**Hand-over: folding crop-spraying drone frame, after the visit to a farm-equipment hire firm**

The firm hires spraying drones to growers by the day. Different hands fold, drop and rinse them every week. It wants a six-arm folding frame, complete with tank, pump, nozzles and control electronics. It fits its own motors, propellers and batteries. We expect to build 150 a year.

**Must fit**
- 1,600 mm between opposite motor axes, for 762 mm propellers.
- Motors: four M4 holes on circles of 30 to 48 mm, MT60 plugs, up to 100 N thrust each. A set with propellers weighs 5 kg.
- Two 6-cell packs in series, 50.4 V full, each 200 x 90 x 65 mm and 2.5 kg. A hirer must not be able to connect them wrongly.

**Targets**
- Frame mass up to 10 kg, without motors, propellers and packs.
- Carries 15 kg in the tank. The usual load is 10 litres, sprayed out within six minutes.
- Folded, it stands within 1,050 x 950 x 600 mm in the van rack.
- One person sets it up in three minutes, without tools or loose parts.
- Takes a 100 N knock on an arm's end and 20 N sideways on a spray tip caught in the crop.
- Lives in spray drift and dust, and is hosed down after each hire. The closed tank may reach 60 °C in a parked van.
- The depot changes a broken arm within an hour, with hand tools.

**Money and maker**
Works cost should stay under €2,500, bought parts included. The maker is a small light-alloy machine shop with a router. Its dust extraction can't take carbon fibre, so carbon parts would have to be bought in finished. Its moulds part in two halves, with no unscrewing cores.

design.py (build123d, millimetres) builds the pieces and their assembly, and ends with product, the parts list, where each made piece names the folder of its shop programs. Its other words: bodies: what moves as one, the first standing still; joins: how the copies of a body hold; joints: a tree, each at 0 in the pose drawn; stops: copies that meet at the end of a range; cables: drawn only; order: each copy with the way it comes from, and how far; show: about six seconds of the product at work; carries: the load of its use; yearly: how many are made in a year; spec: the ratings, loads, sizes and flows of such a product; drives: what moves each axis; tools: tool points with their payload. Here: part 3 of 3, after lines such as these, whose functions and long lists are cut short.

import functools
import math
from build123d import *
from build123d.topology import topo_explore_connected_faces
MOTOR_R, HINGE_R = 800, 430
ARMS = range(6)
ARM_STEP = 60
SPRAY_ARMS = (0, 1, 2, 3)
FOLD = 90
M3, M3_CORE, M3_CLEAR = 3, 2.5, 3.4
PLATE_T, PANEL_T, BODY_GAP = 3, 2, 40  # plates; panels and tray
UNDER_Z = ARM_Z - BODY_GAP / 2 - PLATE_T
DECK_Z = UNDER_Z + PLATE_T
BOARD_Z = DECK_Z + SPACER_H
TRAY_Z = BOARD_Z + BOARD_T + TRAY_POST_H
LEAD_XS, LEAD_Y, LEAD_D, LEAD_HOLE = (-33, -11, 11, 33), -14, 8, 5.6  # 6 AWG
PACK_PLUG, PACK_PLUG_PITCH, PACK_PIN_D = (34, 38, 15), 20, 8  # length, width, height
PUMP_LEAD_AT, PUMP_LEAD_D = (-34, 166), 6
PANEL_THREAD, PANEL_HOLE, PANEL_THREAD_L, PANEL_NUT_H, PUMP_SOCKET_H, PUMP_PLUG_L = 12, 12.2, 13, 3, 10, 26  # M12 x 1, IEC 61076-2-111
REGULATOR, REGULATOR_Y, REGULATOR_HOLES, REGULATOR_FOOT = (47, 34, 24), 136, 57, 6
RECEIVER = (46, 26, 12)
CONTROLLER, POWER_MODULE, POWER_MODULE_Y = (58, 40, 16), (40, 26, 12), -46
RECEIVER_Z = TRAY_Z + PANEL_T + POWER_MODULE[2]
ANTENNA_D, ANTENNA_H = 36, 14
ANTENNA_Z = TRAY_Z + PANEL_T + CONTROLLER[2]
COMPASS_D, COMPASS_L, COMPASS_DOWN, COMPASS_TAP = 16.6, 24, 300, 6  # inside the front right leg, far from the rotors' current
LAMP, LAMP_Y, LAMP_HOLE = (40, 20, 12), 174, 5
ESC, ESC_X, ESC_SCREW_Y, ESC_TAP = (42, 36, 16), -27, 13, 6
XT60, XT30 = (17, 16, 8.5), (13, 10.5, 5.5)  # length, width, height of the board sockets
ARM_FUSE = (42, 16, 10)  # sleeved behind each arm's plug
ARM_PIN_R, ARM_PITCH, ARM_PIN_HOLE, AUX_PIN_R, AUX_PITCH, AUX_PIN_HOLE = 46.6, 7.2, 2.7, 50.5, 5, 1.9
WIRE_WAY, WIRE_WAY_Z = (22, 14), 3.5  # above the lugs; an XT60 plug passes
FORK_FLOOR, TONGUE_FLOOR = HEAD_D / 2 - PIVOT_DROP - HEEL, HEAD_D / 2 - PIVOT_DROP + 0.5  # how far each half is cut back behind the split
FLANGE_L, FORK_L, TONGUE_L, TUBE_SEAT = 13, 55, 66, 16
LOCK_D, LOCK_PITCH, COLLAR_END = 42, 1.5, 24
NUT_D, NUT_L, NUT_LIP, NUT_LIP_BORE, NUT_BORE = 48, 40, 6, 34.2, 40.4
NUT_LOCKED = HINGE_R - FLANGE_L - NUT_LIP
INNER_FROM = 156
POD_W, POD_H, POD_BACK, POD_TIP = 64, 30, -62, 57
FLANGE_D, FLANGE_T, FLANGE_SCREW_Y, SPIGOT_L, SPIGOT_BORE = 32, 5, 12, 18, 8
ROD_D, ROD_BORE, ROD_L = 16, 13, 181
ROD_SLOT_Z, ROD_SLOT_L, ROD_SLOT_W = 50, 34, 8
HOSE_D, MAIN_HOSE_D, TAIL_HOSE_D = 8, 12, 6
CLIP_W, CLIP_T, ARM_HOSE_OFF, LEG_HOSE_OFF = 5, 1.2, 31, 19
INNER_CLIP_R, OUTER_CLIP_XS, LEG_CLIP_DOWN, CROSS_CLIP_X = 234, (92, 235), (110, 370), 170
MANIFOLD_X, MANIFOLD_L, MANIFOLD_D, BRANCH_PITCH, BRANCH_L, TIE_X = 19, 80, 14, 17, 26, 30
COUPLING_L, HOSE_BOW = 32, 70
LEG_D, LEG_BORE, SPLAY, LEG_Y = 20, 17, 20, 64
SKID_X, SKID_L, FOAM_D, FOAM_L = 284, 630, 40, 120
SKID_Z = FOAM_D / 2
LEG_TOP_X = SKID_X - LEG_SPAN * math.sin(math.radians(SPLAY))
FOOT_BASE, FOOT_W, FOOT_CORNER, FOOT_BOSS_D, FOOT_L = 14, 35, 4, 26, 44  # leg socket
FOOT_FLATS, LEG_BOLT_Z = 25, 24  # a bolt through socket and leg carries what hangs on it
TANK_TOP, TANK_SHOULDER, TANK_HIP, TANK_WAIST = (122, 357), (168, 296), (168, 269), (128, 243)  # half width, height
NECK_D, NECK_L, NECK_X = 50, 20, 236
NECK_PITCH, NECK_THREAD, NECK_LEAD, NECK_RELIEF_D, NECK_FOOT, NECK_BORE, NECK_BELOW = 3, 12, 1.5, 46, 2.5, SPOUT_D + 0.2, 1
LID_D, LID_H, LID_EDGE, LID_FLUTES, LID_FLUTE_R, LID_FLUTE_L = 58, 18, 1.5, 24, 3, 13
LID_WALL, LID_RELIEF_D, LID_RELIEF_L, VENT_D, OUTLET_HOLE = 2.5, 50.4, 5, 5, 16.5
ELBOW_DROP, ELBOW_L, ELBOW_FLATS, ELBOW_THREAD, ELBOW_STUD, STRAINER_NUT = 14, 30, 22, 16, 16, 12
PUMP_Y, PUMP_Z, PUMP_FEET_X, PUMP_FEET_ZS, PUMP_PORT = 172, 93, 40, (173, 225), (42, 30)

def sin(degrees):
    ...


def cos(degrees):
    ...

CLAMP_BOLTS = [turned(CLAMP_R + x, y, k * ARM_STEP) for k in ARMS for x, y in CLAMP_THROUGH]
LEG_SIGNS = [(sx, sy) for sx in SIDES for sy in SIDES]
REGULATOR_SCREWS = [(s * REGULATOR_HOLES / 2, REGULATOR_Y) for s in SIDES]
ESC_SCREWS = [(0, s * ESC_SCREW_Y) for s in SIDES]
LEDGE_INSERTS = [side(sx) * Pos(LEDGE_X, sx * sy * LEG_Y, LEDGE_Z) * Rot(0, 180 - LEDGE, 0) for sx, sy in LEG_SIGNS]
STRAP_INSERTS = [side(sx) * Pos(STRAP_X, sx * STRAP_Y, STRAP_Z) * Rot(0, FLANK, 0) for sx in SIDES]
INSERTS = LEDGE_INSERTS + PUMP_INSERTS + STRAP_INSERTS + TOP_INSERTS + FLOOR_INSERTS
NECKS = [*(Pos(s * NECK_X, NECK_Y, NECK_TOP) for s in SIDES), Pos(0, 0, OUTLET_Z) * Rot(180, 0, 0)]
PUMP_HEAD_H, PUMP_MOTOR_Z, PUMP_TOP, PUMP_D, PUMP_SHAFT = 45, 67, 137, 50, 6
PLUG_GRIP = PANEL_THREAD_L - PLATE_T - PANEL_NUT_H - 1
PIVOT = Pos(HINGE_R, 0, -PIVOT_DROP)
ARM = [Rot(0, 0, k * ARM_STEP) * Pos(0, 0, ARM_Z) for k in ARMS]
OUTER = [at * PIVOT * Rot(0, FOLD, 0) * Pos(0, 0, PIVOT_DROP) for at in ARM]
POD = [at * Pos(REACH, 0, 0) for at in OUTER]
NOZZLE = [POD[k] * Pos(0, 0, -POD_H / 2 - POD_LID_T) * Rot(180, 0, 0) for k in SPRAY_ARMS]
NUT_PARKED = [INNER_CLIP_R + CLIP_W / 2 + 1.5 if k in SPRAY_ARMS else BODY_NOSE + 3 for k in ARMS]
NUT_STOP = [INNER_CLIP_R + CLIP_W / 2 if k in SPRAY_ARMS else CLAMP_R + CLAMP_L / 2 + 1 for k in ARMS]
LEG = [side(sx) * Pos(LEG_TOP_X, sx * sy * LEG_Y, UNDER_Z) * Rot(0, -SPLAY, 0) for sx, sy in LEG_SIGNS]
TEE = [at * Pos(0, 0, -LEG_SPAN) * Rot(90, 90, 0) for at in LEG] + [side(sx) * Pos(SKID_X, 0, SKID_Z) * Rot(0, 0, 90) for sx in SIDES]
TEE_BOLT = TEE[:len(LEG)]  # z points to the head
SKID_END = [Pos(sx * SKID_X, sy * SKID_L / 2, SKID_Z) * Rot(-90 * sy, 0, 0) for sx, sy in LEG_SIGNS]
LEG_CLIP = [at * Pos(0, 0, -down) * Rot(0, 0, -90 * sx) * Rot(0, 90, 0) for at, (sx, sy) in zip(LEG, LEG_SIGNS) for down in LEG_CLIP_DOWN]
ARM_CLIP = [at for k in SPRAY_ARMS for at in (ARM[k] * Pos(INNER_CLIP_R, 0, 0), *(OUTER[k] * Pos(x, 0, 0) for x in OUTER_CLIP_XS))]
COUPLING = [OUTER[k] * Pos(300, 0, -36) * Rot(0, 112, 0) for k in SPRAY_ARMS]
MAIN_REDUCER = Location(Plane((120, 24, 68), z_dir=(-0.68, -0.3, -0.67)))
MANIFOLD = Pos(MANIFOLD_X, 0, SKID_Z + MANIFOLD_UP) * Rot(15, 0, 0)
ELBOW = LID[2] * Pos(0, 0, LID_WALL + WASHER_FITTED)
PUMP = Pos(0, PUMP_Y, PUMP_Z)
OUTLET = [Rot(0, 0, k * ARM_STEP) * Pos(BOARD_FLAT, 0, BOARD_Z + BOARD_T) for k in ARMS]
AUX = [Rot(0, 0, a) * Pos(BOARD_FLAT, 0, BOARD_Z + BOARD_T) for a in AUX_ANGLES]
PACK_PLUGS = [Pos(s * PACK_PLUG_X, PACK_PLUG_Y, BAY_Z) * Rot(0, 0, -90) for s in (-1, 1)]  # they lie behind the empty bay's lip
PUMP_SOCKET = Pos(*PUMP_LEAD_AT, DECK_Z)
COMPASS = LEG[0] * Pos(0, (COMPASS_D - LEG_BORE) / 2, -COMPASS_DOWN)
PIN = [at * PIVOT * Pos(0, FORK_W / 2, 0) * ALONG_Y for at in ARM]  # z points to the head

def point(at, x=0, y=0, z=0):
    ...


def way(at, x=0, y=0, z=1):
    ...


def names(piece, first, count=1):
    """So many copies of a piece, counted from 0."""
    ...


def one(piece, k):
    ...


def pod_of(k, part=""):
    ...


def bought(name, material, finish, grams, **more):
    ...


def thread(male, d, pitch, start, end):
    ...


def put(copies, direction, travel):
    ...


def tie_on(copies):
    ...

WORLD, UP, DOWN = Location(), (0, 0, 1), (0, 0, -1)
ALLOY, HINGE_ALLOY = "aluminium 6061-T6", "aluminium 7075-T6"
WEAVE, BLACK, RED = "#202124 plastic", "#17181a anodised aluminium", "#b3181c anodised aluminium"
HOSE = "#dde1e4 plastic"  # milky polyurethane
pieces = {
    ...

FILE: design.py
    "Pump regulator": bought("sealed pump regulator 15 to 100 V in, 12 V 6 A out, pulse input", ALLOY, BLACK, 60, threads=[
        thread(False, M3, 0.5, (x, 0, 0), (x, 0, REGULATOR_FOOT)) for x, _ in REGULATOR_SCREWS]),
    "Flight controller": bought("flight controller 5 V 3 W with gyros and barometer", ALLOY, "dark grey paint", 65),
    "Power module": bought("sealed power module 12 to 100 V in, 5 V 5 A out", ALLOY, BLACK, 30),
    "Satellite receiver": bought("satellite receiver with patch antenna, 5 V 0.5 W", "ABS", "white plastic", 22),
    "Compass": bought("potted compass module, 5 V 0.1 W", "ABS", "black plastic", 6, threads=[thread(False, M3, 0.5, (0, -COMPASS_D / 2, 0), (0, COMPASS_TAP - COMPASS_D / 2, 0))]),
    "Receiver": bought("radio receiver 2.4 GHz, 5 V 0.5 W", "ABS", "dark grey plastic", 15),
    "Status lamp": bought("status lamp module 5 V 0.5 W", "PC", "black plastic", 12),
    "Speed controller": bought("potted brushless speed controller 61 V 60 A, 14 cells, with 100 V transistors and current limit and telemetry", ALLOY, "dark grey paint", 55, threads=[
        thread(False, M3, 0.5, (x, y, 0), (x, y, ESC_TAP)) for x, y in ESC_SCREWS]),
    "Arm socket": bought("XT60 board socket, 60 A", "PA6", "yellow plastic", 4),
    "Arm plug": bought("XT60 plug, 60 A, with a sleeved 60 A fuse for 58 V in its positive lead", "PA6", "yellow plastic", 14),
    "Auxiliary socket": bought("XT30 board socket, 30 A", "PA6", "yellow plastic", 1.5),
    "Auxiliary plug": bought("XT30 plug, 30 A", "PA6", "yellow plastic", 1.5),
    "Battery plug": bought("keyed two-pole anti-spark plug for 6 AWG, 250 A", "PA6", "light grey plastic", 36),
    "Pump socket": bought("sealed keyed panel socket M12, 63 V 12 A", "PA6-GF30", "black plastic", 6, threads=[thread(True, PANEL_THREAD, 1, (0, 0, 0), (0, 0, -PANEL_THREAD_L))]),
    "Socket nut": bought("thin panel nut M12 x 1", "brass C360", "nickel", 2.8, threads=[thread(False, PANEL_THREAD, 1, (0, 0, 0), (0, 0, PANEL_NUT_H))]),
    "Pump plug": bought("sealed keyed plug M12, 63 V 12 A", "PA6-GF30", "black plastic", 7, threads=[thread(False, PANEL_THREAD, 1, (0, 0, 0), (0, 0, PLUG_GRIP))]),
}

bodies, joints, stops = {"frame": []}, [], []
joins = [
    *([one("Arm socket", k), "Distribution board-1", "solder"] for k in ARMS),
    *([one("Arm plug", k), one("Arm socket", k), "press"] for k in ARMS),  # plugs hold by their sprung contacts and pull out by hand
    *([one("Auxiliary socket", i), "Distribution board-1", "solder"] for i in (0, 1)),
    *([one("Auxiliary plug", i), one("Auxiliary socket", i), "press"] for i in (0, 1)),
    *([name, "Tray-1", "glue"] for name in ("Flight controller-1", "Power module-1")), ["Status lamp-1", "Bottom plate-1", "glue"],
    ["Receiver-1", "Power module-1", "glue"], ["Satellite receiver-1", "Flight controller-1", "glue"],  # all five are on foam tape, which peels off
    *([name, "Tank-1", "weld"] for name in names("Tank neck", 0, len(NECKS))),
    *([one("Tank insert", i), "Tank-1", "press"] for i in range(len(INSERTS))),  # melted in
    *([name, "Cross tube-1", "clamp"] for name in names("Leg hose clip", len(LEG_CLIP), 2)),
    *([name, held, "tie"] for name in names("Manifold tie", 0, 2) for held in ("Manifold-1", "Cross tube-1")),
]
for i in range(4):
    legs, skids = one("Leg", i), one("Skid", i // 2)
    joins += [[one("Leg socket", i), legs, "clamp"], [one("Tank clamp", i), legs, "clamp"], [one("Skid sleeve", i), skids, "press"], [one("Skid plug", i), skids, "press"],
              *([half, held, "clamp"] for half in names("Tee half", 2 * i, 2) for held in (legs, skids)), *([clip, legs, "clamp"] for clip in names("Leg hose clip", 2 * i, 2))]
for i in range(2):
    joins += [[half, held, "clamp"] for half in names("Tee half", 8 + 2 * i, 2) for held in ("Cross tube-1", one("Skid", i))]
for k in ARMS:
    arm, nut, inner, outer = f"arm {k + 1}", f"nut {k + 1}", one("Inner tube", k), one("Outer tube", k)
    bodies[arm] = [one("Hinge tongue", k), one("Pod peg", k), outer, pod_of(k), pod_of(k, " cap"), one("Motor plate", k), one("Pod lid", k), one("Speed controller", k),
                   *names("Pod cap screw", 4 * k, 4), *names("Motor plate screw", 4 * k, 4), *names("Pod lid screw", 4 * k, 4),
                   *names("Sleeve screw", 2 * k, 2), *names("Controller screw", 2 * k, 2)]
    bodies[nut] = [one("Lock nut", k), one("Nut ring", k)]
    joins += [[one("Root saddle", k), inner, "clamp"], [one("Root cap", k), inner, "clamp"], [one("Hinge fork", k), inner, "glue"], [one("Root peg", k), one("Root saddle", k), "glue"],
              [one("Hinge tongue", k), outer, "glue"], [pod_of(k), outer, "clamp"], [pod_of(k, " cap"), outer, "clamp"], [one("Fork peg", k), one("Hinge fork", k), "glue"],
              [one("Pod peg", k), pod_of(k), "glue"]]
    if k in SPRAY_ARMS:
        bodies[arm] += [*(one(piece, k) for piece in ("Nozzle flange", "Nozzle rod", "Nozzle body", "Nozzle screw", "Nozzle cap", "Hose coupling")), *names("Flange screw", 2 * k, 2), *names("Arm hose clip", 3 * k + 1, 2)]
        joins += [[one("Nozzle rod", k), one("Nozzle flange", k), "glue"], [one("Arm hose clip", 3 * k), inner, "clamp"],
                  *([clip, outer, "clamp"] for clip in names("Arm hose clip", 3 * k + 1, 2))]
    # An arm is lifted by hand and would fall back; only its nut, run up tight, keeps it out.
    joints += [{"name": f"fold {k + 1}", "type": "hinge", "on": "frame", "moves": arm, "at": point(ARM[k] * PIVOT), "axis": way(ARM[k], 0, -1, 0), "range": [0, FOLD], "holds_by": "hand"},
               {"name": f"lock {k + 1}", "type": "turn-slide", "on": "frame", "moves": nut, "at": point(ARM[k], NUT_PARKED[k]), "axis": way(ARM[k], 1, 0, 0),
                "range": [NUT_STOP[k] - NUT_PARKED[k], NUT_LOCKED - NUT_PARKED[k]], "after": {f"fold {k + 1}": FOLD}, "slack": True}]
    stops += [{"joint": f"fold {k + 1}", "at": at, "between": [one("Hinge tongue", k), one("Hinge fork", k)]} for at in (0, FOLD)]
for i in (0, 1):
    bodies[f"cap {i + 1}"] = [one("Filler cap", i), one("Cap gasket", i), one("Vent valve", i)]
    joints.append({"name": f"filler {i + 1}", "type": "screw", "on": "frame", "moves": f"cap {i + 1}", "at": point(NECKS[i]), "axis": list(UP), "pitch": NECK_PITCH,
                   "range": [0, 360 * (LID_H - LID_WALL) / NECK_PITCH], "comes_out": True, "holds_by": [one("Cap gasket", i), "Tank-1"]})
bodies["pump rotor"] = ["Pump rotor-1"]
joints.append({"name": "pump", "type": "hinge", "on": "frame", "moves": "pump rotor", "at": point(PUMP, z=PUMP_MOTOR_Z), "axis": [0, 0, 1]})


def station(body, at, where, heading):
    return [body, point(at, *where), way(at, *heading)]


def line(d, finish, *stations):
    return {"d": d, "finish": finish, "through": list(stations)}


def fixed(where, heading, at=WORLD):
    return station("frame", at, where, heading)


# Supply. Two 6-cell packs in series give 44.4 V (50.4 V full), each through a keyed two-pole plug and two 6 AWG leads; the board links the inner two leads.
# - Take-off mass is 33 kg: 54 N and 16 A a rotor in hover, 97 A in all. Each speed controller is set to limit at 40 A, which is 100 N: 1.85 times the weight, 240 A in all.
# - Six XT60 outlets, each with a 60 A fuse behind its plug: twisted 12 AWG pairs through tube and hinge to each pod's speed controller, which ends in the socket for the builder's motor.
#   It is screwed to the pod's aluminium lid with heat paste, and sheds its 14 W in hover through lid and pod.
# - XT30 outlet, fused 5 A: pump regulator, 12 V 6 A, then a two-core lead through a sealed socket and plug to the pump (5 A).
# - XT30 outlet, fused 2 A: power module, 5 V 5 A, then the flight controller, which feeds radio receiver, satellite receiver, compass and status lamp.
# - The board's surge diode stands off 51 V and clamps at 82 V; capacitors, regulators and the speed controllers' transistors bear 100 V.
# - The flight controller has a signal lead to each speed controller and to the regulator. There is no stop button: the radio disarms it, and the packs unplug.
# - In hover the supply's field is 3 uT at the compass, against the earth's 50.
# - The rotors' supply has no main fuse or cut-out, which would drop the aircraft; the power module reads the packs' voltage, and the controller lands it when they run low.
OUT = (1, 0, 0)
POLES = [(at, s * PACK_PLUG_PITCH / 2) for at in PACK_PLUGS for s in (-1, 1)]
cables = [line(LEAD_D, finish, fixed((x, LEAD_Y, BOARD_Z), DOWN), fixed((x, LEAD_Y, UNDER_Z - 4), DOWN), fixed((-38, y, PACK_PLUG[2] / 2 + 20), (0.62, 0, -0.78), plug),
               fixed((0, y, PACK_PLUG[2] / 2), OUT, plug))
          for x, (plug, y), finish in zip(LEAD_XS, POLES, ("red rubber", "black rubber") * 2)]
for k in ARMS:
    arm = f"arm {k + 1}"

    def along_arm(y, z):
        return [fixed((INNER_FROM, y, z), OUT, ARM[k]), fixed((HINGE_R - TUBE_SEAT, y, z + WIRE_WAY_Z), OUT, ARM[k]), fixed((HINGE_R - FORK_FLOOR, y, z + WIRE_WAY_Z), OUT, ARM[k]),
                *(station(arm, OUTER[k], (x, y, z + WIRE_WAY_Z), OUT) for x in (TONGUE_FLOOR, TUBE_SEAT)),
                station(arm, POD[k], (POD_BACK - 6, y, -3), OUT), station(arm, POD[k], (ESC_X - ESC[0] / 2, y, -4), OUT)]

    cables += [line(4, finish, fixed((XT60[0] + ARM_FUSE[0], y, XT60[2] / 2), OUT, OUTLET[k]), *along_arm(y, 0)) for y, finish in ((ARM_PITCH / 2, "red rubber"), (-ARM_PITCH / 2, "black rubber"))]
    sx, y = (1 if cos(k * ARM_STEP) > 0 else -1), 9 * sin(k * ARM_STEP)
    start = [fixed((sx * (CONTROLLER[0] / 2 - 2), y, TRAY_Z + PANEL_T + 8), (sx, 0, 0))]
    cables.append(line(2, "white rubber", *start, fixed((76, -6 * sx * sin(k * ARM_STEP), 15), OUT, ARM[k]), *along_arm(0, 3.5)))
for y, finish in ((-AUX_PITCH / 2, "red rubber"), (AUX_PITCH / 2, "black rubber")):
    cables += [line(2.5, finish, fixed((XT30[0], y, XT30[2] / 2), OUT, AUX[0]), fixed((-y - 12, 96, DECK_Z + 11), (0, 1, 0)), fixed((-y - 12, REGULATOR_Y - REGULATOR[1] / 2, DECK_Z + 11), (0, 1, 0))),
               line(2, finish, fixed((XT30[0], y, XT30[2] / 2), OUT, AUX[1]), fixed((y, -88, TRAY_Z - 3), UP), fixed((y, POWER_MODULE_Y - POWER_MODULE[1] / 2, TRAY_Z + 8), (0, 1, 0)))]
TRAY_WIRE = TRAY_Z + PANEL_T + 7

cables += [
    line(3, "black rubber", fixed((0, POWER_MODULE_Y + POWER_MODULE[1] / 2, TRAY_WIRE), (0, 1, 0)), fixed((0, -CONTROLLER[1] / 2, TRAY_WIRE), (0, 1, 0))),
    line(2, "black rubber", fixed((0, CONTROLLER[1] / 2, TRAY_WIRE - 2), (0, 1, 0)), fixed((0, CONTROLLER[1] / 2 + 11, ANTENNA_Z - 1), UP), fixed((0, ANTENNA_D / 2, ANTENNA_Z + 9), (0, -1, 0))),
    line(2, "black rubber", fixed((CONTROLLER[0] / 2 - 2, 13, TRAY_Z + PANEL_T + 8), OUT), fixed((84, 34, TRAY_WIRE - 2), (1, 0.4, -0.1)), fixed((LEG_TOP_X - 6, LEG_Y - 8, DECK_Z + 22), (0.5, 0.5, -0.7)),
         fixed((0, 0, 0), DOWN, LEG[0]), fixed((1, 0, -FOOT_BASE), (0.2, 0, -1), LEG[0]), fixed((3.5, 0, -LEG_BOLT_Z), DOWN, LEG[0]), fixed((0, 0, COMPASS_L / 2), DOWN, COMPASS)),
    line(2, "white rubber", fixed((24, -CONTROLLER[1] / 2, TRAY_WIRE), (0, -1, 0)), fixed((38, -38, RECEIVER_Z), (0.2, -0.7, 0.7)), fixed((RECEIVER[0] / 2, POWER_MODULE_Y - 6, RECEIVER_Z + 6), (-1, 0, 0))),
    line(2, "white rubber", fixed((23, CONTROLLER[1] / 2, TRAY_WIRE), (0, 1, 0)), fixed((23, 70, TRAY_WIRE), (0, 1, 0)), fixed((14, REGULATOR_Y - REGULATOR[1] / 2, DECK_Z + 11), (0, 1, 0))),
    line(2, "black rubber", fixed((-23, CONTROLLER[1] / 2, TRAY_WIRE), (0, 1, 0)), fixed((-23, 70, TRAY_WIRE), (0, 1, 0)), fixed((-6, 150, TRAY_WIRE - 4), (0.2, 1, 0)),
         fixed((0, LAMP_Y, DECK_Z + 6), DOWN), fixed((0, LAMP_Y, UNDER_Z), DOWN)),
    line(4, "black rubber", fixed((-REGULATOR[0] / 2, REGULATOR_Y - 6, DECK_Z + 18), (-0.6, 0.7, 0.4)), fixed((-34, 150, DECK_Z + 26), (-0.1, 1, 0)), fixed((0, 0, PUMP_SOCKET_H), DOWN, PUMP_SOCKET)),
    line(PUMP_LEAD_D, "black rubber", fixed((0, 0, PLUG_GRIP - PANEL_THREAD_L - PUMP_PLUG_L), DOWN, PUMP_SOCKET),
         fixed((-20, PUMP_Y - 2, TANK_TOP[1] - 20), (0.1, 0, -1)), fixed((0, 14, PUMP_TOP), DOWN, PUMP)),
]

# Liquid: sump, strainer, pump, reducer, manifold, then one hose up each leg to its nozzle; 2 L/min at 2.1 bar.
PORT_IN = 10  # how far a hose lies inside its fitting
cables += [
    line(MAIN_HOSE_D, "#f0601c rubber", fixed((PORT_IN - ELBOW_L, 0, ELBOW_DROP), (-1, 0, 0), ELBOW), fixed((-ELBOW_L - 6, 0, ELBOW_DROP), (-1, 0, 0), ELBOW), fixed((-112, 60, 108), (-0.3, 1, 0.2)),
         fixed((-122, 118, 120), (0, 1, 0.1)), fixed((-PUMP_PORT[0] - 18, 0, PUMP_PORT[1]), OUT, PUMP), fixed((PORT_IN - PUMP_PORT[0], 0, PUMP_PORT[1]), OUT, PUMP)),
    line(MAIN_HOSE_D, "#f0601c rubber", fixed((PUMP_PORT[0] - PORT_IN, 0, PUMP_PORT[1]), OUT, PUMP), fixed((PUMP_PORT[0] + 18, 0, PUMP_PORT[1]), OUT, PUMP), fixed((140, 96, 112), (0.15, -1, -0.25)),
         fixed((0, 0, -4), UP, MAIN_REDUCER), fixed((0, 0, PORT_IN), UP, MAIN_REDUCER)),
    line(HOSE_D, HOSE, fixed((0, 0, COUPLING_L - PORT_IN), UP, MAIN_REDUCER), fixed((0, 0, COUPLING_L), UP, MAIN_REDUCER), fixed((MANIFOLD_L / 2, 0, 0), (-1, 0, 0), MANIFOLD),
         fixed((MANIFOLD_L / 2 - PORT_IN, 0, 0), (-1, 0, 0), MANIFOLD)),
]
for k, leg_number, branch in ((0, 1, 1), (1, 0, 0), (2, 2, -1), (3, 3, None)):
    arm, (sx, sy) = f"arm {k + 1}", LEG_SIGNS[leg_number]
    if branch is None:
        run = [fixed((x - MANIFOLD_L / 2, 0, 0), (-1, 0, 0), MANIFOLD) for x in (PORT_IN, 0)]
    else:
        run = [fixed((branch * BRANCH_PITCH, BRANCH_L - y, 0), (0, 1, 0), MANIFOLD) for y in (PORT_IN, 0)]
    if sy < 0:
        run += [fixed((80, 66, 42), (1, 0, -0.1))] * (sx > 0) + [fixed((sx * CROSS_CLIP_X, 0, SKID_Z + LEG_HOSE_OFF), (sx, 0, 0))]
    else:
        run += [fixed((sx * 70, 84, 40), (sx, 0.2, -0.1)), fixed((sx * 205, 86, 38), (sx, 0, 0.1))]
    run += [fixed((0, 0, -LEG_HOSE_OFF), (-1, 0, 0), LEG_CLIP[2 * leg_number + i]) for i in (1, 0)]
    run += [fixed((sx * 164, -32, 412), (sx * 0.35, 0.45, 1))] if sy < 0 else [fixed((sx * 126, 112, 418), (-sx * 0.5, 0.7, 0.6))]
    bow = sx if sy < 0 else -sx  # the slack for unfolding lies beside the arm
    run += [fixed((INNER_CLIP_R, 0, -ARM_HOSE_OFF), OUT, ARM[k]), fixed((HINGE_R - 45, bow * HOSE_BOW, -12), (1, 0, -0.3), ARM[k]),
            *(station(arm, OUTER[k], (x, 0, -ARM_HOSE_OFF), OUT) for x in OUTER_CLIP_XS), station(arm, COUPLING[k], (0, 0, 0), UP), station(arm, COUPLING[k], (0, 0, PORT_IN), UP)]
    cables += [line(HOSE_D, HOSE, *run),
               line(TAIL_HOSE_D, HOSE, station(arm, COUPLING[k], (0, 0, COUPLING_L - PORT_IN), UP), station(arm, COUPLING[k], (0, 0, COUPLING_L), UP),
                    station(arm, NOZZLE[k], (-ROD_D / 2, 0, FLANGE_T + ROD_SLOT_Z - 2), (0.55, 0, 0.83)), station(arm, NOZZLE[k], (0, 0, FLANGE_T + ROD_SLOT_Z + 26), UP),
                    station(arm, NOZZLE[k], (0, 0, FLANGE_T + ROD_L - 2), UP))]

# The lower deck
order = [
    {"put": ["Bottom plate-1"]},
    put(names("Leg socket", 0, 4), DOWN, 50), put(names("Socket screw", 0, 16), UP, 15), put(names("Post stud", 0, 4), UP, 20),
    put(names("Post", 0, 10), UP, 15), put(names("Post screw", 0, 6), DOWN, 15), put(names("Grommet", 0, 4), DOWN, 10), tie_on(names("Lead tie", 0, 4)),
    put(names("Root saddle", 0, 6), UP, 30), put(names("Saddle screw", 0, len(CLAMP_BOLTS)), DOWN, 15), put(names("Root peg", 0, 6), UP, 15),
    put("Pump socket-1", UP, 20), put("Socket nut-1", DOWN, 15),
    put(names("Spacer", 0, 4), UP, 10), put("Distribution board-1", UP, 50), put(names("Arm socket", 0, 6) + names("Auxiliary socket", 0, 2), UP, 40),
    put(names("Tray post", 0, 4), UP, 40), put(names("Board screw", 0, 4), DOWN, 25),
    put("Pump regulator-1", UP, 50), put(names("Regulator screw", 0, 2), DOWN, 15), put("Status lamp-1", DOWN, 20),
]
# The landing gear
for i, at in enumerate(LEG):
    steps = [{"put": [one("Leg", i)]}, put(one("Tank clamp", i), way(at, z=-1), 300), put(one("Tank pinch screw", i), way(at, 0, 1, 0), 20)]
    if i == 0:
        steps += [put("Compass-1", way(at), COMPASS_DOWN + COMPASS_L), put("Compass screw-1", way(at, 0, -1, 0), 10)]
    order += [{"group": f"leg {i + 1}", "steps": steps}, put(f"@leg {i + 1}", way(at, z=-1), 40),
              put(one("Leg bolt", i), way(at, 0, 1, 0), 35), put(one("Leg nut", i), way(at, 0, -1, 0), 10), put(one("Leg pinch screw", i), way(at, 0, 1, 0), 20)]
order += [put(names("Skid", 0, 2), DOWN, 30), put("Cross tube-1", DOWN, 30)]
for i, at in enumerate(TEE):
    order += [put(one("Tee half", 2 * i), way(at), 20), put(one("Tee half", 2 * i + 1), way(at, z=-1), 20),
              put(one("Tee screw", 2 * i), way(at), 20), put(one("Tee screw", 2 * i + 1), way(at, z=-1), 18)]
for i, at in enumerate(TEE_BOLT):
    order += [put(one("Skid bolt", i), way(at), 35), put(one("Skid nut", i), way(at, z=-1), 10)]
for i, at in enumerate(SKID_END):
    order += [put(one("Skid sleeve", i), way(at), FOAM_L + 10), put(one("Skid plug", i), way(at), 25)]
# The tank with its pump
order += [
    {"group": "outlet", "steps": [{"put": ["Outlet cap-1"]}, put("Elbow washer-1", DOWN, 5), put("Outlet elbow-1", DOWN, 25), put("Cap gasket-3", UP, 25), put("Strainer-1", UP, 25)]},
    {"group": "pump", "steps": [{"put": ["Pump frame-1", "Pump motor-1", "Pump head-1", "Pump rotor-1", *names("Pump motor screw", 0, 2)]},
                                put(names("Pump head screw", 0, 4), DOWN, 50)]},
    {"group": "tank", "steps": [
        {"put": ["Tank-1"]}, *(put(one("Tank neck", i), way(at), NECK_L + 5) for i, at in enumerate(NECKS)),
        *(put(one("Tank insert", i), way(at), 15) for i, at in enumerate(INSERTS)), put(names("Cap gasket", 0, 2), UP, 10), put(names("Filler cap", 0, 2), UP, 25), put(names("Vent valve", 0, 2), UP, 15),
        put("@outlet", DOWN, 50), put("@pump", (0, 1, 0), 40), put(names("Pump screw", 0, 4), (0, 1, 0), 25)]},
    put("@tank", (0, -1, 0), 420),
    *(put(one("Tank screw", i), way(at), 25) for i, at in enumerate(LEDGE_INSERTS)),
    put("Battery strap-1", way(STRAP_INSERTS[0]), 10), *(put(one(piece, i), way(at), 20) for i, at in enumerate(STRAP_INSERTS) for piece in ("Strap button", "Button screw")),
    put("Manifold-1", (0, 1, 0), 40), tie_on(names("Manifold tie", 0, 2)), tie_on(names("Leg hose clip", 0, 10)), put("Main coupling-1", (0, 1, 0), 30),
    put("Pump plug-1", DOWN, 12),
]
# Each arm is built aside, laid on its saddle's peg and clamped before the next
for k in ARMS:
    outward, along, face, across = way(ARM[k], 1, 0, 0), way(POD[k], 1, 0, 0), way(POD[k]), way(ARM[k], 0, -1, 0)
    inward, back = way(ARM[k], -1, 0, 0), way(POD[k], z=-1)
    lid = [{"put": [one("Pod lid", k)]}]
    if k in SPRAY_ARMS:
        lid += [put(one("Nozzle flange", k), back, 10), put(names("Flange screw", 2 * k, 2), face, 12), put(one("Nozzle rod", k), back, 30),
                put([one("Nozzle body", k), one("Nozzle cap", k)], back, 20), put(one("Nozzle screw", k), along, 10)]
    order += [
        {"group": f"lid {k + 1}", "steps": [*lid, put(one("Speed controller", k), face, 10), put(names("Controller screw", 2 * k, 2), back, 10)]},
        {"group": f"nut {k + 1}", "steps": [{"put": [one("Lock nut", k)]}, put(one("Nut ring", k), inward, 8)]},
        {"group": f"arm {k + 1}", "steps": [
            {"put": [one("Hinge fork", k)]}, put(one("Inner tube", k), inward, 50), put(one("Fork peg", k), across, 10), put(f"@nut {k + 1}", inward, 130),
            put(one("Hinge tongue", k), way(ARM[k], 1, 0, -1), 25), put(one("Hinge pin", k), way(PIN[k]), 35), put(one("Pin clip", k), outward, 12),
            put(one("Outer tube", k), along, 60), put(names("Sleeve screw", 2 * k, 2), face, 10), put(pod_of(k), along, 50), put(one("Pod peg", k), back, 10), put(pod_of(k, " cap"), face, 25), put(names("Pod cap screw", 4 * k, 4), face, 15),
            put(f"@lid {k + 1}", back, 30), put(names("Pod lid screw", 4 * k, 4), back, 12), put(one("Motor plate", k), face, 15), put(names("Motor plate screw", 4 * k, 4), face, 12)]},
        {"put": [f"@arm {k + 1}"], "path": [[0, 0, 6], [round(150 * v, 3) for v in outward]]},
        put(one("Root cap", k), UP, 30), put(names("Clamp screw", 2 * k, 2), UP, 35), put(one("Arm plug", k), outward, 12),
    ]
# Wiring, upper deck, hoses and cover
order += [
    *(put(one("Auxiliary plug", i), way(at, 1, 0, 0), 8) for i, at in enumerate(AUX)),
    put("Tray-1", UP, 30), put(names("Tray screw", 0, 4), UP, 15), put(["Flight controller-1", "Power module-1"], UP, 25), put(["Receiver-1", "Satellite receiver-1"], UP, 20),
    put([*names("Side panel", 0, 4), "Nose panel-1", "Tail panel-1"], UP, 50), put("Top plate-1", UP, 20), put(names("Deck screw", 0, 4), UP, 15),
    put(names("Clamp bolt", 0, len(CLAMP_BOLTS)), UP, 35),
    tie_on(names("Arm hose clip", 0, len(ARM_CLIP))), *(put(one("Hose coupling", k), way(POD[k], z=-1), 20) for k in SPRAY_ARMS), {"put": names("Battery plug", 0, 2), "path": [[0, 0, 30], [0, -120, 0]]},
    put("Cover-1", UP, 30), put(names("Cover screw", 0, 6), UP, 15),
]

THREAD_RUN = NUT_L - NUT_LIP - FLANGE_L - TONGUE_FLOOR
product = {
    "name": "Six-arm folding crop-spraying drone frame, 1600 mm",
    "yearly": 150,
    "pieces": pieces,
    "bodies": bodies,
    "joins": joins,
    "joints": joints,
    "stops": stops,
    "drives": [{"joint": "pump", "by": ["Pump motor-1", "Pump rotor-1"], "rated": 0.13, "peak": 0.4, "speed": 18000, "brake": False}],
    "tools": [{"on": "Tank-1", "at": [0, 0, TANK_HIP[1]], "payload_kg": 15}],
    "carries": [{"on": ["Tank-1"], "newtons": 200}],  # a full tank and two packs
    "cables": cables,
    "order": order,
    "show": [
        {"move": {f"fold {k + 1}": FOLD for k in ARMS}, "seconds": 2},
        {"move": {f"lock {k + 1}.slide": NUT_LOCKED - NUT_PARKED[k] - THREAD_RUN for k in ARMS}, "seconds": 1},
        {"move": {**{f"lock {k + 1}.slide": NUT_LOCKED - NUT_PARKED[k] for k in ARMS}, **{f"lock {k + 1}.turn": 360 * THREAD_RUN / LOCK_PITCH for k in ARMS}}, "seconds": 1.5},
        {"move": {"pump": 3600}, "seconds": 1.5, "steady": True},
    ],
    "spec": {"grams": 8000, "volts": 50.4,
             "loads": [{"joint": "fold 5", "newtons": 100}],  # a knock on a pod, or a rotor's full thrust
             "flows": [{"of": "water", "bar": 0, "in": point(NECKS[0], z=-NECK_THREAD), "out": point(ELBOW, 4 - ELBOW_L, 0, ELBOW_DROP), "bore": 8}]},
}
